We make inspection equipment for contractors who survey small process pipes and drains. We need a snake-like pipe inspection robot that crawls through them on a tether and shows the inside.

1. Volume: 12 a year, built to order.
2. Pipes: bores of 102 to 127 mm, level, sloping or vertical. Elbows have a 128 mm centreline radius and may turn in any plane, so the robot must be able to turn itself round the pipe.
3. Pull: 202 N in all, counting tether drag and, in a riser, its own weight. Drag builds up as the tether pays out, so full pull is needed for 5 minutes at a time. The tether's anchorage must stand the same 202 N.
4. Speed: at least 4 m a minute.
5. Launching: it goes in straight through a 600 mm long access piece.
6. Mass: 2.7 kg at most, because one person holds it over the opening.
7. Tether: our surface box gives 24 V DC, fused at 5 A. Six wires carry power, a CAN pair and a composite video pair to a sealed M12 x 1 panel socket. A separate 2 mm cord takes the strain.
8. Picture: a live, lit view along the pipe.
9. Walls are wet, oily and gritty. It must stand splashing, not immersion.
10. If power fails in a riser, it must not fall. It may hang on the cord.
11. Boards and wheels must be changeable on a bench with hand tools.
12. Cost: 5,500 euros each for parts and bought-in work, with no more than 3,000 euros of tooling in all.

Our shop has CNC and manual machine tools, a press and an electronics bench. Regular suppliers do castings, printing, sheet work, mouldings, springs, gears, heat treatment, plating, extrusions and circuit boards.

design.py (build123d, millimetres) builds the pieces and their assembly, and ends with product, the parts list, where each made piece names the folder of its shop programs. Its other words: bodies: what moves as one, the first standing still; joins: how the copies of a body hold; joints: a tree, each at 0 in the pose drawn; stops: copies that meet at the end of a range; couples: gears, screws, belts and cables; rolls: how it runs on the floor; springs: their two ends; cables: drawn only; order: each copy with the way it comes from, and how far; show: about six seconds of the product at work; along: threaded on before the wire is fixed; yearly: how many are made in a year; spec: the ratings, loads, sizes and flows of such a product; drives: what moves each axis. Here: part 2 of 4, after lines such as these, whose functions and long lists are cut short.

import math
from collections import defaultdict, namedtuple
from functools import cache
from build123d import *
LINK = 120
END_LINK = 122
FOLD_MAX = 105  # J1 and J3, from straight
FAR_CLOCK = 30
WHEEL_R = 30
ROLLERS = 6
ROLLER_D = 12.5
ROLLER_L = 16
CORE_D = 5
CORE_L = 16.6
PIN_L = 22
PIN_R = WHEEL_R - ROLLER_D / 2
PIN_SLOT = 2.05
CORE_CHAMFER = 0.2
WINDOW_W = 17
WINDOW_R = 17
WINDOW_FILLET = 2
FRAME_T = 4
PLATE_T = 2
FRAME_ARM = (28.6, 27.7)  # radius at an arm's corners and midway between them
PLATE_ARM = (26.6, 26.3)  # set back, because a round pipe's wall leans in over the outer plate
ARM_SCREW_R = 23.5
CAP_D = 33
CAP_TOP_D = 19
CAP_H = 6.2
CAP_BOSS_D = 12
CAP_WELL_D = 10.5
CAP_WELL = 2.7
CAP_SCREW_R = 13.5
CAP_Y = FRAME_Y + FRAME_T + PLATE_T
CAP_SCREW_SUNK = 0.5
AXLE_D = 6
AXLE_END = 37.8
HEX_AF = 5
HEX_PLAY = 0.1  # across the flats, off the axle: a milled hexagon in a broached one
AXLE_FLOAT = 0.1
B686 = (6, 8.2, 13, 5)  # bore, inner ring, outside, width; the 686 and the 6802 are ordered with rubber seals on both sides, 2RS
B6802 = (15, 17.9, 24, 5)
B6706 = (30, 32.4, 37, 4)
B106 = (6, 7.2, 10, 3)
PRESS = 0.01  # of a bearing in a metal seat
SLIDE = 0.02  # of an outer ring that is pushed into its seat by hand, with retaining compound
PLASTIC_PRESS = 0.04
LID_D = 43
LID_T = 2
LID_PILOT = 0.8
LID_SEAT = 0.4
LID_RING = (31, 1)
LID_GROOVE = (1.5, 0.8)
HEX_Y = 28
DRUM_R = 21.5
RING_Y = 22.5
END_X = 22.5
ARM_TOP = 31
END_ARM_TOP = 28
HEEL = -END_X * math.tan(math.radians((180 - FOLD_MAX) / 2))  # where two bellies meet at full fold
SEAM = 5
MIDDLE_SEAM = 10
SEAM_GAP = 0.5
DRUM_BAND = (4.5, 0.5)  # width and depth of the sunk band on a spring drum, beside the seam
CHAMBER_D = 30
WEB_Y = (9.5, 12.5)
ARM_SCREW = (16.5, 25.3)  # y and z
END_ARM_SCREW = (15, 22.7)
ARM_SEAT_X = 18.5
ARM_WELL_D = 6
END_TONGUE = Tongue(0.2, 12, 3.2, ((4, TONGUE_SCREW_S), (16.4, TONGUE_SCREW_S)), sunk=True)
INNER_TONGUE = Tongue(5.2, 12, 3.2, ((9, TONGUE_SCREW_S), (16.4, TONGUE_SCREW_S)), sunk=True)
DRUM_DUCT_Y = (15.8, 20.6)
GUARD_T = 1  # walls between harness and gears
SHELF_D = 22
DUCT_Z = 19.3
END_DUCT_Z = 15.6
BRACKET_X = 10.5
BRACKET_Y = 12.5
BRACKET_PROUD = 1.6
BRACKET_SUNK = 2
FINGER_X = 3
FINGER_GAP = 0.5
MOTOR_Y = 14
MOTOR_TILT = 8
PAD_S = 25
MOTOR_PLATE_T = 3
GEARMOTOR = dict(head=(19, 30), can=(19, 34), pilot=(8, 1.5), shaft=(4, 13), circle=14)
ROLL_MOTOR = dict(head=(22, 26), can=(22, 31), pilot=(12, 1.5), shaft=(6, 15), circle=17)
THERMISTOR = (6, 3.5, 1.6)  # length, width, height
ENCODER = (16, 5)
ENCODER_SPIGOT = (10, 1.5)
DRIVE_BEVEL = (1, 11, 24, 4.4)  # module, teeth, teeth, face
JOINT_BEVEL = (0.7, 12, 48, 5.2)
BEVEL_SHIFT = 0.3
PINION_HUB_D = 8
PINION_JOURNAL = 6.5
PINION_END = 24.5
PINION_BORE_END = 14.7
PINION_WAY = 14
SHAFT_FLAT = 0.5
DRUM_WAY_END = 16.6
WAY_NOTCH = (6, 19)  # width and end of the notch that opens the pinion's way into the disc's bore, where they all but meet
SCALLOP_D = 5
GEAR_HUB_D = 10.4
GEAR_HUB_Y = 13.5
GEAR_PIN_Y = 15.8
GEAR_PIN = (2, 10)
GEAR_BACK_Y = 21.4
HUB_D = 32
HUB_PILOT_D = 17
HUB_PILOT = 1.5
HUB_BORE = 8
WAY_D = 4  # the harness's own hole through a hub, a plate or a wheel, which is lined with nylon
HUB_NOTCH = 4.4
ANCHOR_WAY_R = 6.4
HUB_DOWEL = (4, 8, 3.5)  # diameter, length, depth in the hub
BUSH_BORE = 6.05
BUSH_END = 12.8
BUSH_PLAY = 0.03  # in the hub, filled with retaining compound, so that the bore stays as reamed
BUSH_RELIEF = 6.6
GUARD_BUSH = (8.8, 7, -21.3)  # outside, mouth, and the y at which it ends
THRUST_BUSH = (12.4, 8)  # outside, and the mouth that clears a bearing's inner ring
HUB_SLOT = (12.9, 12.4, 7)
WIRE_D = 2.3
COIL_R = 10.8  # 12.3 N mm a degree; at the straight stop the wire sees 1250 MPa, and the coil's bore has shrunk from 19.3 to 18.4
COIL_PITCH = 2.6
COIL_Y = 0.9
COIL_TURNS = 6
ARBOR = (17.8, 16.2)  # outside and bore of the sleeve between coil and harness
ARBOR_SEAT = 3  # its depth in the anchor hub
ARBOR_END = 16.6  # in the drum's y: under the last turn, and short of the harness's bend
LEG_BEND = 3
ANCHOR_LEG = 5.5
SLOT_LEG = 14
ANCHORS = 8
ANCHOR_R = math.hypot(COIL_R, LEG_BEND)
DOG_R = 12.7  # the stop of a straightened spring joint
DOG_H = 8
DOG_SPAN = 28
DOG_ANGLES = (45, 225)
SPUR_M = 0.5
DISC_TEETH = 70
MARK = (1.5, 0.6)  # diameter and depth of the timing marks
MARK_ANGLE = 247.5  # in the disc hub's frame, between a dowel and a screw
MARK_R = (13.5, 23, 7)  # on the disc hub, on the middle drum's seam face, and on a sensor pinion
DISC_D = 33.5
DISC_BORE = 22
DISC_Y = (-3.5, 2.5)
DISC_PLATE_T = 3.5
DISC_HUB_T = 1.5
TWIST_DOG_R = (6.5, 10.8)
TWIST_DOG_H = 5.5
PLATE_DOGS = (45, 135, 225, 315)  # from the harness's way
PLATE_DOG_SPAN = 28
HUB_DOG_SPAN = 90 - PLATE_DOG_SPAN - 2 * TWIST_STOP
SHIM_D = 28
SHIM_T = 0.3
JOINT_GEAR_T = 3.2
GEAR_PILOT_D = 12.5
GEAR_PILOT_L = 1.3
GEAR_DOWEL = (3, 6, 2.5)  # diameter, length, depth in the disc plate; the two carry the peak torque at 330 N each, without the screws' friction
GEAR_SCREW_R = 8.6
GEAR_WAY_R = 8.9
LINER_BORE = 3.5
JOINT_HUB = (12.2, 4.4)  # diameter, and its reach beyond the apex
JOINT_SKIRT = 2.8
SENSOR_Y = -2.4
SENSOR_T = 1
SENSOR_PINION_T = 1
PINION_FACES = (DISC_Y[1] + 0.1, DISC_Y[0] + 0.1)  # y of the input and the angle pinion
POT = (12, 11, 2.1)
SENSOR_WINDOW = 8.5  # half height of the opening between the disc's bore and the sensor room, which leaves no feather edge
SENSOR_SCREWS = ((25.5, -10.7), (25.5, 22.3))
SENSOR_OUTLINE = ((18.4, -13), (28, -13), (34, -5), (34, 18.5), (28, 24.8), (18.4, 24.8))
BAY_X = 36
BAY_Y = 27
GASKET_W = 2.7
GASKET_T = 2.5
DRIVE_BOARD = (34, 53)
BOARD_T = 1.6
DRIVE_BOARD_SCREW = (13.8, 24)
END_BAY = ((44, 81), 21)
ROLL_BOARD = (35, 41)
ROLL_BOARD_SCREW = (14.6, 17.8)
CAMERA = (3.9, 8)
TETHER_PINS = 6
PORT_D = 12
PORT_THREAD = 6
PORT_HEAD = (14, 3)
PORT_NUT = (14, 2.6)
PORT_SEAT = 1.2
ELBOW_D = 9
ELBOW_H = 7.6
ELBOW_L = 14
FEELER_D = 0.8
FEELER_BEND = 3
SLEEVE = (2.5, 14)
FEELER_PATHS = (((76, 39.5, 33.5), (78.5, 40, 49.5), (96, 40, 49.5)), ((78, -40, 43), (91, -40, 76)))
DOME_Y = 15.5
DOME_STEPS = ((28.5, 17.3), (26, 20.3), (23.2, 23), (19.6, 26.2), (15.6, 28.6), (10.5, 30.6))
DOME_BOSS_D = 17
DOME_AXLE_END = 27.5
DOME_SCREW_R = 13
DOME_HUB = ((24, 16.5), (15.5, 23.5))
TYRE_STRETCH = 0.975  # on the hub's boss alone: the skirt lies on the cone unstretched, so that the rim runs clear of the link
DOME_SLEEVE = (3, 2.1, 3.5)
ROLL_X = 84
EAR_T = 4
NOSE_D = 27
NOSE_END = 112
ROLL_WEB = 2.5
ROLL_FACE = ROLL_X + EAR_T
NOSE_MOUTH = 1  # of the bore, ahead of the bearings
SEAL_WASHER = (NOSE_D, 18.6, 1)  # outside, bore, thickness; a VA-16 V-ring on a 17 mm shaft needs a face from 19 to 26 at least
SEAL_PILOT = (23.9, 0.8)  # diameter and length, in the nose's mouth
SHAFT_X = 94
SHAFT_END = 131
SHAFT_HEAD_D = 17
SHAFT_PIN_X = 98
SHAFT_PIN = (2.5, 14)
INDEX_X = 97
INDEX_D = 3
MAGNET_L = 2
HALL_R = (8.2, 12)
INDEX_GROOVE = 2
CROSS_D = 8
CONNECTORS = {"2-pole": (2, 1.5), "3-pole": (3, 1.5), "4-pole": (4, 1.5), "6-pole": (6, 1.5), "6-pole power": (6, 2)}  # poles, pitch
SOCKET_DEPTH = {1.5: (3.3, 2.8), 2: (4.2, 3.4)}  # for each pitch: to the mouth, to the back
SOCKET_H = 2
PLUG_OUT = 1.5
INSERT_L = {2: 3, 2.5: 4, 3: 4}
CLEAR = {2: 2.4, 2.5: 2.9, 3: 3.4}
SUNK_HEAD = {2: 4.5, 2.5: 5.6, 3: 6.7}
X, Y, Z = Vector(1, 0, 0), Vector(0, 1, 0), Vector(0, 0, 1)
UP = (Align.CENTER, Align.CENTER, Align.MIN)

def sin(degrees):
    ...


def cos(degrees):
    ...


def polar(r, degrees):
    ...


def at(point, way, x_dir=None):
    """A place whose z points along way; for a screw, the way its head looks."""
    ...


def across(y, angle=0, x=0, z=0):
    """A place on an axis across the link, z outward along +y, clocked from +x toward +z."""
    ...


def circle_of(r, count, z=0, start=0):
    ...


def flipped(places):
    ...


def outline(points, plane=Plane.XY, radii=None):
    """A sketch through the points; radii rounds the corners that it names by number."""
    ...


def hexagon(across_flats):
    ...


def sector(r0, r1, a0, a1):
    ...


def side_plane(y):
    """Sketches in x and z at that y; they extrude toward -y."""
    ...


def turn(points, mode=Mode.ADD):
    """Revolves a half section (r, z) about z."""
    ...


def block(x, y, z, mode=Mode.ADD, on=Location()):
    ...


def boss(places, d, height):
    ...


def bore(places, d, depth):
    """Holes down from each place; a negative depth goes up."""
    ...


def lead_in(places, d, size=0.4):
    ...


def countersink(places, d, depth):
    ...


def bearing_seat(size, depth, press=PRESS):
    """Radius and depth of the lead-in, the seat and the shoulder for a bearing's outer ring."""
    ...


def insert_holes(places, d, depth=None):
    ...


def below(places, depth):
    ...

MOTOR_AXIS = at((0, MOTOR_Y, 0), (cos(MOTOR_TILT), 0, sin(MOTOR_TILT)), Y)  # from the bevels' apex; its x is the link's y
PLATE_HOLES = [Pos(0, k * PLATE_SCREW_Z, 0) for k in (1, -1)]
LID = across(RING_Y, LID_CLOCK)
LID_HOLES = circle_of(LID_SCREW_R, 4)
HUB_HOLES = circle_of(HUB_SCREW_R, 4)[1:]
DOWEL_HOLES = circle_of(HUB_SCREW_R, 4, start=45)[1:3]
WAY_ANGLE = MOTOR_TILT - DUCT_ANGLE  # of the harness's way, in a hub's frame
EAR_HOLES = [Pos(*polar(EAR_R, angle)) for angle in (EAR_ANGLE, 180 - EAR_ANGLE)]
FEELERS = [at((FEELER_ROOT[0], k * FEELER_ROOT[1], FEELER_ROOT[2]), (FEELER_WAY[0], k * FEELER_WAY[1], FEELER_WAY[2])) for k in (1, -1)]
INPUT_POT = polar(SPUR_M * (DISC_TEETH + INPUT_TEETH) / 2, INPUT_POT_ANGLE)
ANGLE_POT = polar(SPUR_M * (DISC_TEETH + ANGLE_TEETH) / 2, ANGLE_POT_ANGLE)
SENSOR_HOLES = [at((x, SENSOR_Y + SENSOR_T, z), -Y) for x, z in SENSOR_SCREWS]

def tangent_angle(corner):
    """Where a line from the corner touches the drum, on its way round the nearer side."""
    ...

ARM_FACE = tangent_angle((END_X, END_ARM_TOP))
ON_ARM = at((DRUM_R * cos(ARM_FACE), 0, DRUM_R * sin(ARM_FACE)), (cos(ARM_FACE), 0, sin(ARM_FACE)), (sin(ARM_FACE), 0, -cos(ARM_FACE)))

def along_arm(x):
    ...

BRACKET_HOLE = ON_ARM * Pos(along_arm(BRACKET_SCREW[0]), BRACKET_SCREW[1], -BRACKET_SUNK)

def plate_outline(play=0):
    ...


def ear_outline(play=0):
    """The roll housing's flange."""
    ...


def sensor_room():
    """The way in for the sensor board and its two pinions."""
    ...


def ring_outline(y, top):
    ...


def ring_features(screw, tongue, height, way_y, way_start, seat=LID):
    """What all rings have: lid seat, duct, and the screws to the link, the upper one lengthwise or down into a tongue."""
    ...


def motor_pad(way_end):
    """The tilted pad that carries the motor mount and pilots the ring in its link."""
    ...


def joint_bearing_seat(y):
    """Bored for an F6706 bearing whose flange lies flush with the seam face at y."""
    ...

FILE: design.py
@cache
def make_middle_drum():
    """Carries the joint motor and the sensor board, and holds the elastic disc."""
    face, step = SEAM_GAP - MIDDLE_SEAM, DISC_Y[1] + DISC_PLATE_T + 0.6
    module, teeth, mate, width = JOINT_BEVEL
    toe, heel, tip = module * mate / 2 - width - 0.4, DRUM_WAY_END - 0.8, module * (teeth / 2 + 2)
    with BuildPart() as drum:
        extrude(ring_outline(RING_Y, ARM_TOP), RING_Y - face, dir=-Y)
        bore([LID], CHAMBER_D, RING_Y)
        bore([across(WEB_Y[1])], module * (mate + 2), WEB_Y[1])
        bore([across(step)], B6706[2] + 0.4, step - face - B6706[3] - 0.4)
        # A shelf over the bevel wheel and a hood over its pinion keep the harness's loop from the teeth
        with BuildPart():
            boss([across(WEB_Y[1])], CHAMBER_D + 1, GUARD_T)
            bore([LID], SHELF_D, RING_Y)
            revolve(MOTOR_AXIS * outline([(0, toe - GUARD_T), (tip - 0.8, toe - GUARD_T), (tip + 1.2, heel), (0, heel)], Plane.XZ), Axis(MOTOR_AXIS.position, MOTOR_AXIS.z_axis.direction))
            bore([across(WEB_Y[1])], 2 * DRUM_R, WEB_Y[1])
        revolve(MOTOR_AXIS * outline([(0, toe), (tip - 1.6, toe), (tip, heel), (PINION_WAY / 2, DRUM_WAY_END), (0, DRUM_WAY_END)], Plane.XZ),
                Axis(MOTOR_AXIS.position, MOTOR_AXIS.z_axis.direction), mode=Mode.SUBTRACT)
        joint_bearing_seat(face)
        add(sensor_room(), mode=Mode.SUBTRACT)
        block((0, SENSOR_OUTLINE[0][0] + 0.2), (DISC_Y[0] - 1.5, DISC_Y[1] + 1.9), (-SENSOR_WINDOW, SENSOR_WINDOW), Mode.SUBTRACT)
        for x, z in SENSOR_SCREWS:
            block((DRUM_R - 2, x + 2.6), (SENSOR_Y + SENSOR_T, DISC_Y[1] - 0.5), (z - 2.6 - 0.4 * (z < 0), z + 2.6 + 0.4 * (z > 0)))
            block((END_X, x + 3), (SENSOR_Y, DISC_Y[1]), (z + math.copysign(2.6, z), z + math.copysign(4, z)), Mode.SUBTRACT)
        insert_holes(SENSOR_HOLES, 2, 3.4)
        x, z = polar(MARK_R[1], 180 - MOTOR_TILT + MARK_ANGLE)  # the disc hub's mark stands here when the joint is straight
        bore([at((x, face, z), -Y)], *MARK)
        motor_pad(DRUM_WAY_END)
        width, end = WAY_NOTCH
        block((step - MOTOR_Y, 0), (-width / 2, width / 2), (DRUM_WAY_END, end), Mode.SUBTRACT, MOTOR_AXIS)
        ring_features(ARM_SCREW, INNER_TONGUE, DUCT_Z, DRUM_DUCT_Y, SHELF_D / 2)
    return drum.part


@cache
def make_spring_drum():
    face, top = SEAM_GAP - SEAM, DRUM_DUCT_Y[1] - 1.6
    with BuildPart() as drum:
        extrude(ring_outline(RING_Y, END_ARM_TOP), RING_Y - face, dir=-Y)
        width, depth = DRUM_BAND
        band = sector(DRUM_R - depth, DRUM_R + 1, ARM_FACE, 360 + tangent_angle((END_X, HEEL)))
        extrude(side_plane(face) * band, width, dir=Y, mode=Mode.SUBTRACT)
        # Room for the coil, and the slot for its leg, whose end keeps the coil on its arbor
        bore([LID], CHAMBER_D, RING_Y - top)
        bore([LID], 2 * DOG_R, RING_Y - face)
        block((0, SLOT_LEG + 0.5), (face, COIL_Y + COIL_TURNS * COIL_PITCH + WIRE_D / 2), (-COIL_R - WIRE_D / 2, -COIL_R + WIRE_D / 2 + 0.2), Mode.SUBTRACT)
        # Tracks of the hub's two dogs, which meet their ends when the joint is straight
        for angle in DOG_ANGLES:
            start = 180 - MOTOR_TILT + angle - DOG_SPAN / 2
            extrude(side_plane(DOG_H) * sector(COIL_R, CHAMBER_D / 2, start, start + DOG_SPAN + FOLD_MAX + 2), DOG_H - face, dir=-Y, mode=Mode.SUBTRACT)
        joint_bearing_seat(face)
        ring_features(END_ARM_SCREW, END_TONGUE, END_DUCT_Z, DRUM_DUCT_Y, CHAMBER_D / 2 - 4)
        block((along_arm(BRACKET_X) - 0.2, 40), (face, BRACKET_Y + 0.2), (-BRACKET_SUNK, 5), Mode.SUBTRACT, ON_ARM)
        y, z = END_ARM_SCREW  # the screw's well opens squarely into the bracket's recess
        block((BRACKET_X, ARM_SEAT_X), (y - ARM_WELL_D / 2, y), (z, END_ARM_TOP), Mode.SUBTRACT)
        insert_holes([BRACKET_HOLE], 2.5, 4.6)
    return drum.part


@cache
def make_guard_bracket():
    """Its finger reaches over the drive ring and covers the gap between ring and link."""
    arm = tangent_angle((END_X, ARM_TOP))
    tip = (FINGER_X, (DRUM_R + FINGER_X * cos(arm)) / sin(arm) + FINGER_GAP)
    with BuildPart() as bracket:
        block((along_arm(BRACKET_X), 40), (-SEAM - 1, BRACKET_Y), (-BRACKET_SUNK, BRACKET_PROUD), on=ON_ARM)
        fillet(bracket.edges().filter_by(Axis(ON_ARM.position, ON_ARM.z_axis.direction)).group_by(Axis.Y)[-1].sort_by(Axis.X)[0], 1.5)
        on_top = lambda x: (x, (DRUM_R + BRACKET_PROUD - x * cos(ARM_FACE)) / sin(ARM_FACE))
        finger = [tip, (BRACKET_X, tip[1] + 0.6), (END_X, on_top(END_X)[1] - BRACKET_PROUD - BRACKET_SUNK), on_top(END_X), on_top(FINGER_X + 3), (FINGER_X, tip[1] + 0.8)]
        extrude(outline(finger, side_plane(-SEAM - 0.3)), RING_Y - SEAM - 0.3, dir=-Y)
        block((END_X - 0.2, 60), (-30, 30), (0, 50), Mode.SUBTRACT)
        bore(below([BRACKET_HOLE], -2), CLEAR[2.5], 3)
        bore(below([BRACKET_HOLE], -2), 6, -3)
    return bracket.part


# Omni wheels and domes

def arm_outline(corner_r, dip_r):
    """The six-armed star of both wheel plates."""
    side, pitch = WINDOW_W / 2, 360 / ROLLERS
    tip = math.sqrt(corner_r ** 2 - side ** 2)
    points = []
    for k in range(ROLLERS):
        c, s = cos(pitch * (k + 0.5)), sin(pitch * (k + 0.5))
        points += [polar(dip_r, pitch * k), *[(u * c - v * s, u * s + v * c) for u, v in ((tip, -side), (WINDOW_R, -side), (WINDOW_R, side), (tip, side))]]
    radii = {5 * k + i: r for k in range(ROLLERS) for i, r in enumerate((3, 0.6, WINDOW_FILLET - 0.5, WINDOW_FILLET - 0.5, 0.6))}
    return outline(points, radii=radii)


ARM_HOLES = circle_of(ARM_SCREW_R, ROLLERS)
CAP_HOLES = circle_of(CAP_SCREW_R, 3, start=60)
ROLLER_PLACES = [Rot(0, 0, 360 / ROLLERS * (k + 0.5)) * at((PIN_R, 0, 0), Y, X) for k in range(ROLLERS)]


@cache
def make_wheel_frame():
    with BuildPart() as frame:
        extrude(arm_outline(*FRAME_ARM), FRAME_T, dir=Z)
        with BuildSketch(Plane.XY.offset(FRAME_T)):
            with PolarLocations(PIN_R, ROLLERS, 180 / ROLLERS):
                SlotCenterToCenter(PIN_L, PIN_SLOT, rotation=90)
        extrude(amount=-PIN_SLOT, mode=Mode.SUBTRACT)
        bore([Location()], CAP_BOSS_D, -FRAME_T)
        bore(ARM_HOLES, 3, -FRAME_T)
        bore(CAP_HOLES, CLEAR[2.5], -FRAME_T)
        lead_in(flipped(CAP_HOLES), CLEAR[2.5], (SUNK_HEAD[2.5] - CLEAR[2.5]) / 2 + CAP_SCREW_SUNK)
    return frame.part


@cache
def make_wheel_plate():
    with BuildPart() as plate:
        extrude(arm_outline(*PLATE_ARM), PLATE_T, dir=Z)
        bore([Location()], CAP_BOSS_D + 0.3, -PLATE_T)
        bore(ARM_HOLES, CLEAR[3], -PLATE_T)
        bore(CAP_HOLES, CLEAR[2.5], -PLATE_T)
    return plate.part


CAP_NOSE = HEX_Y - CAP_Y
CAP_OUTSIDE = [(4, CAP_NOSE), (4, CAP_NOSE + 0.5), (CAP_BOSS_D / 2 - 0.43, CAP_NOSE + 0.5), (CAP_BOSS_D / 2 - 0.03, CAP_NOSE + 0.9), (CAP_BOSS_D / 2 - 0.03, 0),
               (CAP_D / 2, 0), (CAP_D / 2, 0.8), (CAP_TOP_D / 2, CAP_H)]


@cache
def make_hub_cap():
    with BuildPart() as cap:
        turn([(0, CAP_NOSE), *CAP_OUTSIDE, (CAP_WELL_D / 2, CAP_H), (CAP_WELL_D / 2, CAP_H - CAP_WELL), (0, CAP_H - CAP_WELL)])
        extrude(hexagon(HEX_AF), 10, both=True, mode=Mode.SUBTRACT)
        bore(CAP_HOLES, 2.5, -CAP_H)
    return cap.part


@cache
def make_roller():
    end = math.sqrt(WHEEL_R ** 2 - (ROLLER_L / 2) ** 2) - PIN_R
    with BuildPart() as roller:
        with BuildSketch(Plane.XZ) as section:
            with BuildLine():
                ThreePointArc((end, -ROLLER_L / 2), (ROLLER_D / 2, 0), (end, ROLLER_L / 2))
                Polyline((end, ROLLER_L / 2), (CORE_D / 2, ROLLER_L / 2), (CORE_D / 2, -ROLLER_L / 2), (end, -ROLLER_L / 2))
            make_face()
            fillet(section.vertices().group_by(Axis.X)[-1], 0.7)
        revolve(axis=Axis.Z)
    return roller.part


@cache
def make_roller_core():
    with BuildPart() as core:
        Cylinder(CORE_D / 2, CORE_L)
        chamfer(core.edges().filter_by(GeomType.CIRCLE), CORE_CHAMFER)
        Hole(PIN_SLOT / 2)
    return core.part


DOME_HOLES = circle_of(DOME_SCREW_R, 4, DOME_HUB[1][1] - DOME_Y, 45)
DOME_SEAT = DOME_SLEEVE[2]
DOME_HUB_L = DOME_AXLE_END - DOME_Y
DOME_HUB_SEAT = bearing_seat(B686, B686[3], PLASTIC_PRESS)
DOME_HUB_OUTSIDE = [(DOME_HUB[0][0], 0), *[(r, y - DOME_Y) for r, y in DOME_HUB], (DOME_BOSS_D / 2, DOME_HUB[1][1] - DOME_Y), (DOME_BOSS_D / 2, DOME_HUB_L)]
TYRE_HOLLOW = [*DOME_HUB_OUTSIDE[:-2], (DOME_BOSS_D / 2 * TYRE_STRETCH, DOME_HUB_OUTSIDE[-2][1])]


@cache
def make_dome_tyre():
    steps, floor = [], 0
    for r, y in DOME_STEPS:
        steps += [(r, floor), (r, y - DOME_Y)]
        floor = y - DOME_Y
    with BuildPart() as tyre:
        points = [*steps, (TYRE_HOLLOW[-1][0], floor), *reversed(TYRE_HOLLOW)]
        revolve(outline(points, Plane.XZ, {0: 0.5, **{k: 0.9 for k in range(1, len(steps), 2)}}), Axis.Z)
        bore(DOME_HOLES, DOME_SLEEVE[0], -10)
        bore(below(DOME_HOLES, -DOME_SEAT), 4.2, -10)
    return tyre.part


@cache
def make_dome_hub():
    with BuildPart() as hub:
        turn([*DOME_HUB_OUTSIDE, *[(r, DOME_HUB_L - z) for r, z in DOME_HUB_SEAT], *reversed(DOME_HUB_SEAT)])
        bore(DOME_HOLES, 2, 10)
    return hub.part


# Joints and drives

LID_TOP = HEX_Y - RING_Y - AXLE_FLOAT
LID_OUTSIDE = [(CHAMBER_D / 2 - 0.35, -LID_PILOT), (CHAMBER_D / 2 - 0.05, 0.3 - LID_PILOT), (CHAMBER_D / 2 - 0.05, 0), (LID_D / 2, 0),
               (LID_D / 2, LID_T - 0.4), (LID_D / 2 - 0.4, LID_T), (12, LID_T), (8.5, LID_TOP)]
LID_INSIDE = [*[(r, LID_TOP - depth) for r, depth in bearing_seat(B686, LID_TOP - LID_SEAT)], (B686[2] / 2 - 1, -LID_PILOT)]


@cache
def make_lid():
    r, (width, depth) = sum(LID_RING) / 2, LID_GROOVE
    with BuildPart() as lid:
        turn([*LID_OUTSIDE, *LID_INSIDE])
        turn([(r - width / 2, 0), (r + width / 2, 0), (r + width / 2, depth), (r - width / 2, depth)], Mode.SUBTRACT)
        countersink(below(LID_HOLES, -LID_T), 2, LID_T)
    return lid.part


JOURNAL = AXLE_D - 0.01
AXLE_HEX = HEX_AF - HEX_PLAY
AXLE_TAP = 7
PIN_HOLE = at((AXLE_D / 2, 0, GEAR_PIN_Y), X)
FAR_END = Rot(0, 180, 0) * Rot(0, 0, FAR_CLOCK)


@cache
def make_axle():
    with BuildPart() as axle:
        Cylinder(JOURNAL / 2, 2 * HEX_Y)
        for end in (Location(), FAR_END):
            extrude(end * Pos(0, 0, HEX_Y) * hexagon(AXLE_HEX), AXLE_END - HEX_Y)
            turn_end = end * Pos(0, 0, AXLE_END)
            revolve(turn_end * outline([(HEX_AF / 2, 0), (AXLE_D / 2, 0), (AXLE_D / 2, HEX_AF / 2 - AXLE_D / 2)], Plane.XZ), Axis.Z, mode=Mode.SUBTRACT)
            bore([turn_end], 3, AXLE_TAP)
        bore([PIN_HOLE], GEAR_PIN[0], AXLE_D)
    return axle.part


SPACER = (8, AXLE_D + 0.1, 0.4)  # outside, bore, chamfer
SPACER_L = JOINT_HUB[1]


@cache
def make_spacer():
    with BuildPart() as spacer:
        Cylinder(SPACER[0] / 2, SPACER_L, align=UP)
        chamfer(spacer.edges().filter_by(GeomType.CIRCLE), SPACER[2])
        Hole(SPACER[1] / 2)
    return spacer.part


def hub_profile(lower):
    """From the joint bearing's spigot up to the pilot that stands in the drive ring."""
    r = HUB_PILOT_D / 2
    return [*lower, (r, 0), (r, HUB_PILOT - 0.3), (r - 0.3, HUB_PILOT)]


SPIGOT_R = (B6706[0] + PRESS) / 2
ANCHOR_Z = SEAM - SEAM_GAP - B6706[3] - WEB_Y[0]
DISC_HUB_Z = -DISC_Y[0] - WEB_Y[0]
DISC_R = SPUR_M * (DISC_TEETH + 2) / 2
ANCHOR_OUTSIDE = hub_profile([(SPIGOT_R - 0.4, ANCHOR_Z), (SPIGOT_R, ANCHOR_Z + 0.4), (SPIGOT_R, ANCHOR_Z + B6706[3]), (HUB_D / 2, ANCHOR_Z + B6706[3]), (HUB_D / 2, 0)])
DISC_HUB_OUTSIDE = hub_profile([(DISC_R, DISC_HUB_Z), (DISC_R, DISC_HUB_Z + DISC_HUB_T), (HUB_D / 2, DISC_HUB_Z + DISC_HUB_T), (HUB_D / 2, -B6706[3]),
                                (SPIGOT_R, -B6706[3]), (SPIGOT_R, -0.4), (SPIGOT_R - 0.4, 0)])
ANCHOR_HOLES = flipped(circle_of(ANCHOR_R, ANCHORS, ANCHOR_Z, 180 / ANCHORS))
ANCHOR_D = 2.5
ANCHOR_MOUTH = 4.3
ARBOR_Z = ANCHOR_Z + ARBOR_SEAT
HUB_SLOT_R = 2.5
HUB_CHAMFER = 0.3
HUB_DOGS = (WAY_ANGLE + 90, WAY_ANGLE + 270)
HUB_MARK = Pos(*polar(MARK_R[0], MARK_ANGLE))
# In a hub's frame: the shoulder, and the head's diameter, mouth and end
GUARD_HEAD = (ARBOR_Z, *GUARD_BUSH[:2], GUARD_BUSH[2] - WEB_Y[0])
THRUST_HEAD = (DISC_HUB_Z, *THRUST_BUSH, GEAR_PILOT_L - SHIM_T - DISC_Y[1] - DISC_PLATE_T - WEB_Y[0])


def pinion_pocket():
    with BuildSketch(Plane.XY.offset(HUB_SLOT[2] - WEB_Y[0])) as pocket:
        with Locations((HUB_SLOT[0] / 2 - 1, 0)):
            RectangleRounded(HUB_SLOT[0] + 2, HUB_SLOT[1], HUB_SLOT_R)
    return pocket.sketch


def hub_way(way_r, z=0):
    return Rot(0, 0, WAY_ANGLE) * Pos(way_r, 0, z)


def hub_features(bottom, way_r):
    """Seat for the bush, way for the harness, three tapped holes, two dowel holes, and room for the bevel pinion."""
    bore([Pos(0, 0, HUB_PILOT)], HUB_BORE, HUB_PILOT - bottom)
    lead_in([at((0, 0, bottom), -Z)], HUB_BORE, HUB_CHAMFER)
    bore([hub_way(way_r, HUB_PILOT)], WAY_D, HUB_PILOT - bottom)
    block((-way_r, HUB_D / 2), (-HUB_NOTCH / 2, HUB_NOTCH / 2), (0, HUB_PILOT), Mode.SUBTRACT, hub_way(way_r))
    bore(HUB_HOLES, 3, -ANCHOR_Z)
    bore(DOWEL_HOLES, HUB_DOWEL[0] - PRESS, HUB_DOWEL[2] + 0.5)
    extrude(pinion_pocket(), HUB_SLOT[2], mode=Mode.SUBTRACT)


def dogs(z, height, radii, angles, span):
    for angle in angles:
        extrude(Pos(0, 0, z) * sector(*radii, angle - span / 2, angle + span / 2), abs(height), dir=Z * math.copysign(1, height))


@cache
def make_anchor_hub():
    with BuildPart() as hub:
        turn([(0, ANCHOR_Z), *ANCHOR_OUTSIDE, (0, HUB_PILOT)])
        bore([Pos(0, 0, ARBOR_Z)], ARBOR[0], ARBOR_SEAT)
        lead_in([at((0, 0, ANCHOR_Z), -Z)], ARBOR[0], HUB_CHAMFER)
        hub_features(ARBOR_Z, ANCHOR_WAY_R)
        dogs(ANCHOR_Z, -DOG_H, (DOG_R, ANCHOR_OUTSIDE[0][0]), DOG_ANGLES, DOG_SPAN)
        bore(ANCHOR_HOLES, ANCHOR_D, -ANCHOR_Z)
        lead_in(ANCHOR_HOLES, ANCHOR_D, (ANCHOR_MOUTH - ANCHOR_D) / 2)
    return hub.part


ARBOR_L = ARBOR_Z + WEB_Y[0] + ARBOR_END
ARBOR_R = (ARBOR[0] - BUSH_PLAY) / 2
ARBOR_EDGE = (0.2, 0.35)  # chamfers outside, and in the bore, where the wires pass


@cache
def make_arbor():
    """It stands in the anchor hub and takes the side force of the spring's legs, so that the greased coil stays round the axle and off the harness."""
    with BuildPart() as arbor:
        Cylinder(ARBOR_R, ARBOR_L, align=UP)
        chamfer(arbor.edges().filter_by(GeomType.CIRCLE), ARBOR_EDGE[0])
        Hole(ARBOR[1] / 2)
        lead_in([Pos(0, 0, ARBOR_L), at((0, 0, 0), -Z)], ARBOR[1], ARBOR_EDGE[1])
    return arbor.part


def bush_outside(head):
    shoulder_z, d, _, end = head
    r, top = (HUB_BORE - BUSH_PLAY) / 2, BUSH_END - WEB_Y[0]
    return [(r - HUB_CHAMFER, top), (r, top - HUB_CHAMFER), (r, shoulder_z), (d / 2, shoulder_z), (d / 2, end + HUB_CHAMFER), (d / 2 - HUB_CHAMFER, end)]

@cache
def make_hub_bush(head):
    """The axle's second bearing in its drive ring, so that the joint bearing carries no tilt. Its head stands still between axle and harness;
    in the middle joint it also centres the disc plate and takes the bevel wheel's thrust."""
    shoulder_z, _, mouth, end = head
    profile = bush_outside(head)
    with BuildPart() as bush:
        relief = [(BUSH_RELIEF / 2, end), (BUSH_RELIEF / 2, shoulder_z - 1), (BUSH_BORE / 2, shoulder_z - 1 + 0.3 * (BUSH_RELIEF - BUSH_BORE))]
        turn([*profile, *relief, (BUSH_BORE / 2, profile[0][1])])
        lead_in([at((0, 0, end), -Z)], BUSH_RELIEF, (mouth - BUSH_RELIEF) / 2)
        lead_in([Pos(0, 0, profile[0][1])], BUSH_BORE, HUB_CHAMFER)
    return bush.part


def gap_angle(r, module, teeth, shift=0, backlash=0.08):
    """Half the angle of a 20 degree involute tooth gap at radius r, in degrees."""
    pitch = module * teeth / 2
    involute = lambda a: math.tan(a) - a
    pressure = math.acos(min(1, pitch * cos(20) / r))
    return math.degrees((math.pi / 2 - 2 * shift * math.tan(math.radians(20))) / teeth + backlash / (2 * pitch) + involute(pressure) - involute(math.radians(20)))


def spur_gaps(teeth, z0, z1):
    """Cuts the teeth; a tooth stands on +x."""
    pitch = SPUR_M * teeth / 2
    radii = (pitch - 1.25 * SPUR_M, pitch, pitch + 1.1 * SPUR_M)
    flanks = [[polar(r, k * gap_angle(r, SPUR_M, teeth)) for r in radii] for k in (1, -1)]
    with BuildSketch() as gap:
        with BuildLine():
            for flank in flanks:
                ThreePointArc(*flank)
            Line(flanks[0][0], flanks[1][0])
            Line(flanks[0][-1], flanks[1][-1])
        make_face()
    with BuildPart(mode=Mode.PRIVATE) as cutter:
        extrude(Pos(0, 0, z0) * gap.sketch, z1 - z0, dir=Z)
    with PolarLocations(0, teeth, 180 / teeth):
        add(cutter.part, mode=Mode.SUBTRACT)


@cache
def make_disc_hub():
    with BuildPart() as hub:
        turn([(0, DISC_HUB_Z), *DISC_HUB_OUTSIDE, (0, HUB_PILOT)])
        hub_features(DISC_HUB_Z, GEAR_WAY_R)
        bore([HUB_MARK], *MARK)
        dogs(DISC_HUB_Z, -TWIST_DOG_H, TWIST_DOG_R, HUB_DOGS, HUB_DOG_SPAN)
        spur_gaps(DISC_TEETH, DISC_HUB_Z, DISC_HUB_Z + DISC_HUB_T)
    return hub.part


GEAR_HOLES = circle_of(GEAR_SCREW_R, 4)[1:]
GEAR_WAYS = [Pos(GEAR_WAY_R, 0)]
GEAR_DOWEL_HOLES = circle_of(GEAR_SCREW_R, 2, start=PLATE_DOGS[1])


@cache
def make_disc_plate():
    with BuildPart() as plate:
        Cylinder(DISC_R, DISC_PLATE_T, align=UP)
        bore([Location()], GEAR_PILOT_D, -DISC_PLATE_T)
        bore(GEAR_HOLES, 2.5, -DISC_PLATE_T)
        bore(GEAR_WAYS, WAY_D, -DISC_PLATE_T)
        bore(GEAR_DOWEL_HOLES, GEAR_DOWEL[0] - PRESS, -GEAR_DOWEL[2] - 0.5)
        dogs(DISC_PLATE_T, TWIST_DOG_H, TWIST_DOG_R, PLATE_DOGS, PLATE_DOG_SPAN)
        spur_gaps(DISC_TEETH, 0, DISC_PLATE_T)
    return plate.part


SHIM_HOLES = [*[(place, CLEAR[2.5]) for place in GEAR_HOLES], *[(place, GEAR_DOWEL[0] + 0.2) for place in GEAR_DOWEL_HOLES], (GEAR_WAYS[0], WAY_D + 0.2),
              (Location(), GEAR_PILOT_D + 0.1)]


@cache
def make_disc_shim():
    """Picked from 0.1 to 0.5 mm, in steps of 0.05, once the disc is bonded: the bevel wheel then just meets the thrust bush, whatever the rubber's height."""
    with BuildPart() as shim:
        Cylinder(SHIM_D / 2, SHIM_T, align=UP)
        for place, d in SHIM_HOLES:
            bore([place], d, -SHIM_T)
    return shim.part


@cache
def make_elastic_disc():
    # It is moulded to its height within 0.15, and gives 0.42 N m a degree. Centred by the dogs, it is bonded hot to the blasted and primed faces of hub and plate.
    with BuildPart() as disc:
        Cylinder(DISC_D / 2, DISC_Y[1] - DISC_Y[0], align=UP)
        Hole(DISC_BORE / 2)
    return disc.part


POT_SHAFT = 4
POT_FLAT = 1.5
CLIP = (3.2, 7, 0.6)  # DIN 6799 3.2
POT_TOP = SENSOR_Y + SENSOR_T + POT[2]
INPUT_NECK = PINION_FACES[0] - POT_TOP - 0.1
ANGLE_NECK = SENSOR_Y - 0.1 - PINION_FACES[1]
PINION_MARK = Pos(MARK_R[2], 0)  # a hole on the flat's side


def sensor_pinion_profile(teeth, neck):
    """The shaft passes board and potentiometer, and takes a clip behind them."""
    r, shaft, groove = SPUR_M * (teeth + 2) / 2, POT_SHAFT / 2 - 0.02, neck + SENSOR_T + POT[2] + 0.2
    return [(r, -SENSOR_PINION_T), (r, 0), (2.9, 0), (2.9, neck), (shaft, neck), (shaft, groove), (CLIP[0] / 2, groove), (CLIP[0] / 2, groove + CLIP[2] + 0.05),
            (shaft, groove + CLIP[2] + 0.05), (shaft, groove + 1.2), (shaft - 0.2, groove + 1.4)]


@cache
def make_sensor_pinion(teeth, neck):
    profile = sensor_pinion_profile(teeth, neck)
    with BuildPart() as pinion:
        turn([(0, -SENSOR_PINION_T), *profile, (0, profile[-1][1])])
        block((POT_FLAT - 0.02, 3), (-3, 3), (neck, 10), Mode.SUBTRACT)
        bore([PINION_MARK], MARK[0], SENSOR_PINION_T)
        spur_gaps(teeth, -SENSOR_PINION_T, 0)
    return pinion.part


MOTOR_HOLES = circle_of(GEARMOTOR["circle"] / 2, 2, start=90)
SNOUT_R = PINION_WAY / 2 - 0.02
SNOUT_FLAT = MIDDLE_SEAM - MOTOR_Y
SNOUT_LAND = (WEB_Y[0] - MOTOR_Y, 15.1)  # it lies on the hub and shuts the pinion's way against the seam: its x, and where it ends along the motor's axis
PILOT_WELL = GEARMOTOR["pilot"][1] + 0.2


def snout_profile(end):
    return [(SNOUT_R - 0.4, end - PAD_S), (SNOUT_R, end - PAD_S + 0.4), (SNOUT_R, 0)]


@cache
def make_motor_mount(end):
    """Its snout stands in the ring and bears the pinion close behind the teeth, so that they don't bend the gearhead's shaft."""
    with BuildPart() as mount:
        turn([(0, end - PAD_S), *snout_profile(end), (0, 0)])
        block((-PINION_WAY, SNOUT_LAND[0]), (-PINION_WAY, PINION_WAY), (-PAD_S, 0), Mode.SUBTRACT)
        block((-PINION_WAY, SNOUT_FLAT), (-PINION_WAY, PINION_WAY), (SNOUT_LAND[1] - PAD_S, 0), Mode.SUBTRACT)
        bore(MOTOR_HOLES, SCALLOP_D, PAD_S)
        extrude(plate_outline(), MOTOR_PLATE_T, dir=Z)
        bore([Pos(0, 0, MOTOR_PLATE_T)], PINION_JOURNAL, PAD_S)
        bore([Pos(0, 0, MOTOR_PLATE_T)], GEARMOTOR["pilot"][0], PILOT_WELL)
        countersink(flipped(MOTOR_HOLES), 2, MOTOR_PLATE_T)
        bore(PLATE_HOLES, CLEAR[2], -MOTOR_PLATE_T)
    return mount.part


ANCHOR_USED = MOTOR_TILT + 180 / ANCHORS - 360 / ANCHORS


def coil_sweep(fold):
    """Degrees of wire in the coil at that fold: about six turns, and more as the joint is straightened."""
    return COIL_TURNS * 360 + 270 - (180 + fold - ANCHOR_USED) - math.degrees(math.atan2(LEG_BEND, COIL_R))


def spring_path(fold):
    """In the drum's frame, from the leg in the anchor hole to the leg in the slot."""
    sweep_angle = coil_sweep(fold)
    start = 270 - sweep_angle
    coil = across(COIL_Y, start) * Helix(COIL_PITCH, COIL_PITCH * sweep_angle / 360, COIL_R, lefthand=True).edge()
    foot = coil @ 0 - (Vector(-sin(start), 0, cos(start)) + Y) * LEG_BEND
    tip = Vector(foot.X, -SEAM_GAP - ANCHOR_LEG, foot.Z)
    return [Edge.make_line(tip, foot), Edge.make_tangent_arc(foot, Y, coil @ 0), coil, Edge.make_line(coil @ 1, coil @ 1 + X * SLOT_LEG)]


def wire(edges, d):
    with BuildPart() as bent:
        with BuildSketch(Plane(edges[0] @ 0, z_dir=edges[0] % 0)):
            Circle(d / 2)
        sweep(path=Wire(edges))
    return bent.part


@cache
def make_torsion_spring(fold):
    return wire(spring_path(fold), WIRE_D)


def feeler_path(side):
    root = [FEELERS[side].position + FEELERS[side].z_axis.direction * s for s in (4, SLEEVE[1] + 2.5)]
    return FilletPolyline(*root, *FEELER_PATHS[side], radius=FEELER_BEND).wire().order_edges()


@cache
def make_feeler(side):
    """A plain whisker of wire rope, which lies down against the wall of a pipe; it is no part of the circuit."""
    return wire(feeler_path(side), FEELER_D)


NOSE_L = NOSE_END - ROLL_X
ROLL_MOTOR_HOLES = circle_of(ROLL_MOTOR["circle"] / 2, 3, start=90)
NOSE_INSIDE = [*[(r, NOSE_L - depth) for r, depth in bearing_seat(B6802, 2 * B6802[3] + NOSE_MOUTH, -SLIDE)], (B6802[2] / 2 - 1, EAR_T + ROLL_WEB),
               (ROLL_MOTOR["pilot"][0] / 2, EAR_T + ROLL_WEB), (ROLL_MOTOR["pilot"][0] / 2, EAR_T)]
MOTOR_WELL_D = ROLL_MOTOR["head"][0] + 0.4
NOSE_HOLES = [at((0, k * NOSE_D / 2, SHAFT_PIN_X - ROLL_X), k * Y) for k in (1, -1)]  # the cross pin is driven in and out through these
HALL_HOLE = at((-HALL_R[1], 0, INDEX_X - ROLL_X), -X)


@cache
def make_roll_housing():
    with BuildPart() as housing:
        extrude(ear_outline(), EAR_T, dir=Z)
        Cylinder(NOSE_D / 2, NOSE_L, align=UP)
        turn([(0, 0), (MOTOR_WELL_D / 2, 0), (MOTOR_WELL_D / 2, EAR_T), *reversed(NOSE_INSIDE), (0, NOSE_L)], Mode.SUBTRACT)
        bore(EAR_HOLES, CLEAR[3], -EAR_T)
        bore(ROLL_MOTOR_HOLES, CLEAR[2], -EAR_T - ROLL_WEB)
        bore(NOSE_HOLES, 4, 4)
        bore(below([HALL_HOLE], -2), INDEX_D, 4)
        block((-NOSE_D, -HALL_R[1]), (-INDEX_GROOVE / 2, INDEX_GROOVE / 2), (0, INDEX_X - ROLL_X), Mode.SUBTRACT)
    return housing.part


SHAFT_L = SHAFT_END - SHAFT_X
SHAFT_COLLAR = NOSE_END - NOSE_MOUTH - SHAFT_X
SHAFT_BORE = 10
CROSS_FLAT = (3.5, 6)
SHAFT_R = (B6802[0] + PRESS) / 2
SHAFT_PIN_HOLE = at((0, SHAFT_R, SHAFT_PIN_X - SHAFT_X), Y)
MAGNET_HOLE = at((-SHAFT_R, 0, INDEX_X - SHAFT_X), -X)
MAGNET_DEPTH = MAGNET_L + 0.3
SHAFT_SEAT = SHAFT_COLLAR - 2 * B6802[3]
SHAFT_LEAD_R = B6802[0] / 2 - 0.05  # the bearings pass freely over the pin's and the magnet's holes
SHAFT_OUTSIDE = [(SHAFT_LEAD_R - 0.4, 0), (SHAFT_LEAD_R, 0.4), (SHAFT_LEAD_R, SHAFT_SEAT - 0.5), (SHAFT_R, SHAFT_SEAT), (SHAFT_R, SHAFT_COLLAR),
                 (SHAFT_HEAD_D / 2, SHAFT_COLLAR), (SHAFT_HEAD_D / 2, SHAFT_L - 1.5), (SHAFT_HEAD_D / 2 - 1.5, SHAFT_L)]


@cache
def make_roll_shaft():
    with BuildPart() as shaft:
        turn([(0, 0), *SHAFT_OUTSIDE, (0, SHAFT_L)])
        bore([Location()], ROLL_MOTOR["shaft"][0], -SHAFT_BORE)
        bore([at((SHAFT_HEAD_D, 0, END_LINK - SHAFT_X), X)], CROSS_D, 2 * SHAFT_HEAD_D)
        bore([SHAFT_PIN_HOLE], SHAFT_PIN[0], 2 * SHAFT_R)
        bore([MAGNET_HOLE], INDEX_D, MAGNET_DEPTH)
        bore([Pos(0, 0, SHAFT_L)], 4, SHAFT_END - END_LINK)
    return shaft.part


@cache
def make_seal_washer():  # the face that the V-ring's lip runs on
    with BuildPart() as washer:
        Cylinder(SEAL_WASHER[0] / 2, SEAL_WASHER[2], align=UP)
        boss([Location()], SEAL_PILOT[0], -SEAL_PILOT[1])
        Hole(SEAL_WASHER[1] / 2)
    return washer.part


CROSS_TAP = 7.5
CROSS_HALF = [(CROSS_D / 2 - 0.01, DOME_Y - 0.3), (CROSS_D / 2 - 0.3, DOME_Y), (JOURNAL / 2, DOME_Y), (JOURNAL / 2, DOME_AXLE_END - 0.3), (AXLE_D / 2 - 0.3, DOME_AXLE_END)]


@cache
def make_cross_axle():
    with BuildPart() as axle:
        turn([(0, -DOME_AXLE_END), *[(r, -z) for r, z in reversed(CROSS_HALF)], *CROSS_HALF, (0, DOME_AXLE_END)])
        bore([end * Pos(0, 0, DOME_AXLE_END) for end in (Location(), Rot(180, 0, 0))], 4, CROSS_TAP)
        block((CROSS_FLAT[0], CROSS_D), (-CROSS_D, CROSS_D), (-CROSS_FLAT[1] / 2, CROSS_FLAT[1] / 2), Mode.SUBTRACT)
    return axle.part


INNER_GASKET = (LINK - 2 * BAY_X, 2 * BAY_Y)
END_GASKET = (END_BAY[0][1] - END_BAY[0][0], 2 * END_BAY[1])


@cache
def make_gasket(window):
    with BuildPart() as gasket:
        with BuildSketch():
            RectangleRounded(window[0] + 2 * GASKET_W, window[1] + 2 * GASKET_W, GASKET_W)
            Rectangle(*window, mode=Mode.SUBTRACT)
        extrude(amount=GASKET_T)
    return gasket.part


def bare_board(size, holes):
    with BuildPart() as board:
        with BuildSketch():
            RectangleRounded(*size, 1)
        extrude(amount=BOARD_T)
        bore([Pos(x, y) for x, y in holes], 2.2, -BOARD_T)
    return board.part


DRIVE_BOARD_DRILLS = [(i * DRIVE_BOARD_SCREW[0], k * DRIVE_BOARD_SCREW[1]) for i in (1, -1) for k in (1, -1)]
ROLL_BOARD_DRILLS = [(ROLL_BOARD_SCREW[0], k * ROLL_BOARD_SCREW[1]) for k in (1, -1)]


@cache
def make_drive_board():
    return bare_board(DRIVE_BOARD, DRIVE_BOARD_DRILLS)


@cache
def make_roll_board():
    return bare_board(ROLL_BOARD, ROLL_BOARD_DRILLS)


@cache
def make_sensor_board():  # its y is the link's -z
    with BuildPart() as board:
        extrude(outline([(x, -z) for x, z in SENSOR_OUTLINE]), SENSOR_T, dir=Z)
        bore([Pos(x, -z) for x, z in SENSOR_SCREWS], 2.2, -SENSOR_T)
        bore([Pos(x, -z) for x, z in (INPUT_POT, ANGLE_POT)], POT_SHAFT + 0.1, -SENSOR_T)
    return board.part


# Bought parts

HEADS = {"ISO4762": {2: (3.8, 2), 2.5: (4.5, 2.5), 3: (5.5, 3)}, "ISO7380": {2.5: (4.7, 1.4), 3: (5.7, 1.65)}, "ISO7045": {2: (4, 1.6), 2.5: (5, 2.1), 3: (5.6, 2.4), 4: (8, 3.1)}}


@cache
def make_screw(name):
    standard, size = name.split()
    d, length = (float(v) for v in size[1:].split("x"))
    r, h = HEADS.get(standard, {}).get(d, (0, 0))
    r /= 2
    head = {"ISO4762": [(r, 0), (r, 0.9 * h), (r - 0.1 * h, h)], "ISO7380": [(r, 0), (r, 0.15 * h), (0.9 * r, 0.42 * h), (0.7 * r, 0.75 * h), (0.42 * r, h)],
            "ISO7045": [(r, 0), (r, 0.45 * h), (0.85 * r, 0.75 * h), (0.6 * r, h)], "ISO10642": [(1.12 * d, 0)], "ISO4026": []}[standard]
    neck = -0.62 * d if standard == "ISO10642" else 0
    with BuildPart() as screw:
        turn([(0, -length), (0.38 * d, -length), (d / 2, 0.12 * d - length), (d / 2, neck), *head, (0, h)])
        with BuildSketch(Plane.XY.offset(h)):
            if standard == "ISO7045":
                Rectangle(r, 0.25 * d)
                Rectangle(0.25 * d, r)
            else:
                RegularPolygon({"ISO4762": 0.4, "ISO4026": 0.25}.get(standard, 0.32) * d, 6, major_radius=False)
        extrude(amount=-0.4 * d, mode=Mode.SUBTRACT)
    return screw.part


@cache
def make_tube(outside, inside, z0, z1):
    with BuildPart() as tube:
        with Locations((0, 0, z0)):
            Cylinder(outside / 2, z1 - z0, align=UP)
        if inside:
            bore([Pos(0, 0, z1)], inside, z1 - z0)
    return tube.part


def make_insert(d, length=None):
    return make_tube(d + 1, d, -(length or INSERT_L[d]), 0)


def make_liner(z0, z1):
    return make_tube(WAY_D - 0.04, LINER_BORE, z0, z1)


def make_inner_ring(size):
    return make_tube(size[1], size[0], 0, size[3])


@cache
def make_outer_ring(size, flange=None):
    with BuildPart() as ring:
        Cylinder(size[2] / 2, size[3], align=UP)
        chamfer(ring.edges().filter_by(GeomType.CIRCLE), 0.2)
        if flange:
            boss([Pos(0, 0, size[3])], flange[0], -flange[1])
        Hole(size[1] / 2 + 0.2)
    return ring.part


@cache
def make_o_ring(size):
    with BuildPart() as ring:
        Torus(sum(size) / 2, size[1] / 2)
    return ring.part


@cache
def make_v_ring():
    r = SHAFT_HEAD_D / 2
    with BuildPart() as seal:
        turn([(r - 0.3, 1.5), (r + 0.6, 1.5), (r + 2.5, -0.7), (r + 3, -0.3), (r + 1.1, 2.2), (r + 3, 2.2), (r + 3, 4.5), (r - 0.3, 4.5)])
    return seal.part


@cache
def make_clip():
    with BuildPart() as clip:
        Cylinder(CLIP[1] / 2, CLIP[2], align=UP)
        Hole(CLIP[0] / 2)
        extrude(outline([(0.8, 1.3), (4, 2.6), (4, -2.6), (0.8, -1.3)]), CLIP[2], both=True, mode=Mode.SUBTRACT)
    return clip.part


def make_gearmotor(kind, holes, spigot=None):
    """Gearhead and motor, behind the face at z = 0."""
    with BuildPart() as motor:
        boss([Location()], kind["head"][0], -kind["head"][1])
        boss([Pos(0, 0, -kind["head"][1])], kind["can"][0] - 0.2, -kind["can"][1])
        boss([Location()], kind["pilot"][0] - 0.02, kind["pilot"][1])
        bore([Pos(0, 0, kind["pilot"][1])], kind["shaft"][0] + 0.06, 6 + kind["pilot"][1])
        bore(holes, 2, 4.5)
        if spigot:
            boss([Pos(0, 0, -kind["head"][1] - kind["can"][1])], spigot[0], -spigot[1])
    return motor.part


CAN_R = GEARMOTOR["can"][0] / 2 - 0.1


@cache
def make_thermistor():
    """It is bedded in thermal adhesive on the motor's can, close behind the gearhead."""
    length, width, height = THERMISTOR
    with BuildPart() as sensor:
        block((CAN_R - 1, CAN_R + height), (-width / 2, width / 2), (-length / 2, length / 2))
        Cylinder(CAN_R, length, mode=Mode.SUBTRACT)
    return sensor.part


def make_encoder():
    with BuildPart() as encoder:
        boss([Location()], ENCODER[0], -ENCODER[1])
        bore([Location()], *ENCODER_SPIGOT)
    return encoder.part


def make_motor_shaft(kind, pin=None):
    d, length = kind["shaft"]
    with BuildPart() as shaft:
        boss([Pos(0, 0, length)], d - 0.01, -length - 5.95)
        if pin:
            bore([at((0, d, SHAFT_PIN_X - ROLL_FACE), Y)], pin[0], 2 * d)
        else:
            block((d / 2 - SHAFT_FLAT, d), (-d, d), (3, length), Mode.SUBTRACT)
    return shaft.part


def cut_bevel(module, teeth, mate, face, shift, inside):
    """A straight bevel gear with its apex at the origin and a gap on +x. inside: the half section from the heel round to the toe."""
    cone, reach = math.degrees(math.atan2(teeth, mate)), module * math.hypot(teeth, mate) / 2
    toe, tip, root = 1 - face / reach, module * (1 + shift), module * (shift - 1.25)
    on_cone = lambda h, k=1: (k * (reach * sin(cone) + h * cos(cone)), k * (reach * cos(cone) - h * sin(cone)))
    heel = on_cone(root - 0.3)
    turn([on_cone(root - 0.3, toe), on_cone(tip, toe), on_cone(tip), heel, *inside(heel, on_cone(root - 0.3, toe))])
    virtual = teeth / cos(cone)
    back = Plane((reach * sin(cone), 0, reach * cos(cone)), x_dir=(cos(cone), 0, -sin(cone)), z_dir=(sin(cone), 0, cos(cone)))
    flank = []
    for h in (root, root / 2, 0, tip / 2, tip * 1.1):
        r, z = on_cone(h)
        point = Vector(*polar(r, gap_angle(module * virtual / 2 + h, module, virtual, shift, 0.1) / cos(cone)), z)
        flank.append(back.to_local_coords(point * (reach / point.dot(back.z_dir))))
    sections = []
    for k in (0.8 * toe, 1.1):
        with BuildSketch() as section:
            with BuildLine():
                sides = [[(k * p.X, side * k * p.Y) for p in flank] for side in (1, -1)]
                for side in sides:
                    Spline(*side)
                Line(sides[0][0], sides[1][0])
                Polyline(sides[0][-1], (k * (tip + module), 0), sides[1][-1])
            make_face()
        sections.append(back.offset((k - 1) * reach) * section.sketch)
    with BuildPart(mode=Mode.PRIVATE) as gap:
        loft(sections, ruled=True)
    with PolarLocations(0, teeth):
        add(gap.part, mode=Mode.SUBTRACT)


@cache
def make_bevel_pinion(pair, shoulder):
    """Its journal runs in the mount's snout, and the flat in its bore takes the torque."""
    module, teeth, mate, face = pair
    r, journal, hole = PINION_HUB_D / 2, PINION_JOURNAL / 2 - 0.02, GEARMOTOR["shaft"][0] / 2 + 0.01
    with BuildPart() as pinion:
        cut_bevel(module, teeth, mate, face, BEVEL_SHIFT, lambda heel, toe: [
            (r, heel[1]), (r, shoulder), (journal, shoulder), (journal, PINION_END - 0.3), (journal - 0.3, PINION_END), (0, PINION_END), (0, toe[1])])
        with BuildSketch(Plane.XY.offset(PINION_END)):
            Circle(hole)
            split(bisect_by=Plane.YZ.offset(hole - SHAFT_FLAT), keep=Keep.BOTTOM)
        extrude(amount=PINION_BORE_END - PINION_END, mode=Mode.SUBTRACT)
    return pinion.part


@cache
def make_drive_wheel():
    module, mate, teeth, face = DRIVE_BEVEL
    back, nose, hub, r = GEAR_BACK_Y - MOTOR_Y, RING_Y + LID_SEAT - MOTOR_Y, GEAR_HUB_Y - MOTOR_Y, GEAR_HUB_D / 2
    with BuildPart() as wheel:
        cut_bevel(module, teeth, mate, face, -BEVEL_SHIFT, lambda heel, toe: [(heel[0], back), (4, back), (4, nose), (0, nose), (0, hub), (r - 0.5, hub), (r, hub + 0.5), (r, toe[1])])
        Hole(AXLE_D / 2)
        bore([at((r, 0, GEAR_PIN_Y - MOTOR_Y), X)], GEAR_PIN[0], GEAR_HUB_D)
    return wheel.part


JOINT_BACK = MOTOR_Y - DISC_Y[1] - DISC_PLATE_T - SHIM_T
JOINT_NOSE = JOINT_BACK + GEAR_PILOT_L


@cache
def make_joint_wheel():
    """Its long hub runs on the axle in three bearings, which keep it from tilting on the rubber; a skirt keeps the harness from the turning spacer."""
    module, mate, teeth, face = JOINT_BEVEL
    hub, top, inner = JOINT_HUB[0] / 2, -JOINT_HUB[1], JOINT_NOSE - 2 * B106[3]
    floor, pilot, seat = JOINT_BACK - JOINT_GEAR_T, GEAR_PILOT_D / 2 - 0.02, (B106[2] - PRESS) / 2
    with BuildPart() as wheel:
        cut_bevel(module, teeth, mate, face, -BEVEL_SHIFT, lambda heel, toe: [
            (heel[0], JOINT_BACK), (pilot, JOINT_BACK), (pilot, JOINT_NOSE), (seat, JOINT_NOSE), (seat, inner), (seat - 0.8, inner),
            (seat - 0.8, top + B106[3]), (seat, top + B106[3]), (seat, top), (seat + 0.2, top - 0.2), (seat + 0.2, top - JOINT_SKIRT),
            (hub, top - JOINT_SKIRT), (hub, floor), (toe[0] - 0.1, floor)])
        bore(GEAR_HOLES, CLEAR[2.5], -JOINT_BACK)
        bore(GEAR_WAYS, WAY_D, -JOINT_BACK)
        bore(GEAR_DOWEL_HOLES, GEAR_DOWEL[0], -JOINT_BACK)
        lead_in(below(GEAR_DOWEL_HOLES, -JOINT_BACK), GEAR_DOWEL[0], HUB_CHAMFER)
    return wheel.part


@cache
def make_potentiometer():
    """Its terminals and the gap in its track lie on -x; the wiper is at mid-track when the rotor's flat looks along +x."""
    with BuildPart() as case:
        with BuildSketch():
            Circle(POT[1] / 2)
            Rectangle(POT[0] - POT[1] / 2, POT[1], align=(Align.MIN, Align.CENTER))
        extrude(amount=POT[2])
        Hole(3.13)
    return case.part


@cache
def make_pot_rotor():
    with BuildPart() as rotor:
        with BuildSketch(Plane.XY.offset(0.05)):
            Circle(3.1)
            with BuildSketch(mode=Mode.SUBTRACT):
                Circle(POT_SHAFT / 2)
                split(bisect_by=Plane.YZ.offset(POT_FLAT), keep=Keep.BOTTOM)
        extrude(amount=POT[2] - 0.05)
    return rotor.part


def plug_size(kind):
    """Half the plug's width, and the socket's depth to its mouth and to its back."""
    poles, pitch = CONNECTORS[kind]
    return (poles + 0.5) * pitch / 2, *SOCKET_DEPTH[pitch]


@cache
def make_socket(kind):
    """Its mouth looks along +x."""
    half, mouth, back = plug_size(kind)
    with BuildPart() as socket:
        block((-back, mouth), (-half - 1.5, half + 1.5), (0, SOCKET_H))
        block((-1, mouth), (-half, half), (0.3, SOCKET_H - 0.3), Mode.SUBTRACT)
    return socket.part


@cache
def make_plug(kind):
    half, mouth, _ = plug_size(kind)
    with BuildPart() as plug:
        block((-1, mouth), (-half, half), (0.3, SOCKET_H - 0.3))
        block((mouth, mouth + PLUG_OUT), (-half - 0.3, half + 0.3), (0.2, SOCKET_H))
    return plug.part


@cache
def make_port_plug(socket=False):
    """M12 x 1: a blanking cap, or the tether's socket, whose elbow lays the plug along the link's back and aims it over the ball."""
    r, (head, h) = PORT_D / 2, PORT_HEAD
    with BuildPart() as plug:
        turn([(0, -PORT_THREAD), (r, -PORT_THREAD), (r, PORT_SEAT), (head / 2, PORT_SEAT), (head / 2, h - 0.6), (head / 2 - 0.6, h), (0, h)])
        if socket:
            mouth, knee = at((ELBOW_L, 0, ELBOW_H), X), ELBOW_D / 2 + 0.2
            with BuildSketch(Plane.XZ):
                with BuildLine():
                    Polyline((0, h), (knee, h), (knee, ELBOW_H))
                    RadiusArc((knee, ELBOW_H), (0, ELBOW_H + knee), -knee)
                    Line((0, ELBOW_H + knee), (0, h))
                make_face()
            revolve(axis=Axis.Z)
            boss([mouth], ELBOW_D, -ELBOW_L)
            bore([mouth], 7, 7)
            boss([mouth * pin for pin in circle_of(1.9, TETHER_PINS, -7)], 0.7, 4)
    return plug.part


@cache
def make_port_nut():
    with BuildPart() as nut:
        extrude(hexagon(PORT_NUT[0]), -PORT_NUT[1])
        bore([Location()], PORT_D, PORT_NUT[1])
    return nut.part


@cache
def make_camera():
    with BuildPart() as camera:
        boss([Location()], CAMERA[0], -CAMERA[1])
        bore([Location()], 1.5, 0.3)
        bore(circle_of(1.35, 4, start=45), 0.6, 0.2)
    return camera.part


# Layout: where each copy stands, what it moves with, and when it goes in

where, bodies, joins, joints, couples, drives = defaultdict(list), defaultdict(list, {"link 2": []}), [], [], [], []
# Every screw in an axle, wheel, gear or roll shaft goes in with medium thread locker
SCREWS = {"Wheel screw": "ISO7380 M3x8", "Cap screw": "ISO10642 M2.5x8", "Axle screw": "ISO7045 M3x6", "Lid screw": "ISO10642 M2x5", "Motor screw": "ISO10642 M2x6",
          "Plate screw": "ISO4762 M2x6", "Hub screw": "ISO4762 M3x8", "Tongue screw": "ISO10642 M3x8", "Top screw": "ISO10642 M2.5x5", "Gear screw": "ISO4762 M2.5x6",
          "Cross set screw": "ISO4026 M4x5", "Nose plug": "ISO4026 M4x2.5", "Dome axle screw": "ISO7045 M4x6",
          "Dome screw": "ISO7045 M2x8", "Cover screw": "ISO7045 M2x5", "Board screw": "ISO7045 M2x4", "Side screw": "ISO7380 M2.5x6", "Bracket screw": "ISO7045 M2.5x6",
          "Pod screw": "ISO7045 M2.5x10", "Middle tongue screw": "ISO7380 M3x8"}
INSERTS = {2: "Insert M2", 2.5: "Insert M2_5", 3: "Insert M3"}


def numbers(vector):
    return [round(v, 4) for v in vector]


def point(place, *local):
    return numbers((place * Pos(*local or (0, 0, 0))).position)


def way(place, local=Z):
    return numbers((place * Pos(local)).position - place.position)


def clock(frame, place):
    """The angle of the place's x axis in a link's frame, from +x toward +z."""
    x = (frame.inverse() * place).x_axis.direction
    return math.degrees(math.atan2(x.Z, x.X))


def put(kind, body, place, join=None, to=None):
    where[kind].append(place)
    name = f"{kind}-{len(where[kind])}"
    bodies[body].append(name)
    if join:
        joins.append([name, to, join])
    return name


def first(*names):
    return {"put": list(names)}


def move(names, direction, travel=40):
    return {"put": [names] if isinstance(names, str) else list(names), "from": direction, "travel": travel}


def group(name, steps, direction, travel=60):
    return [{"group": name, "steps": steps}, move("@" + name, direction, travel)]


def fasten(kind, body, frame, places, out=0, travel=30, join=None, to=None):
    """Puts a screw or insert that far out from each place; those that look the same way go in together."""
    ways = defaultdict(list)
    for place in places:
        ways[tuple(way(frame * place))].append(put(kind, body, frame * place * Pos(0, 0, out), join, to))
    return [move(names, list(direction), travel) for direction, names in ways.items()]


def melt(d, body, host, frame, places, kind=None):
    return fasten(kind or INSERTS[d], body, frame, places, travel=12, join="press", to=host)


def hinge(name, on, moves, place, **more):
    joints.append({"name": name, "type": "hinge", "on": on, "moves": moves, "at": point(place), "axis": way(place), **more})


def bearing(kind, place, inner_body, outer_body, shaft=None, seat=None, seated="press"):
    return [put(kind + " inner ring", inner_body, place, shaft and "press", shaft), put(kind + " outer ring", outer_body, place, seat and seated, seat)]
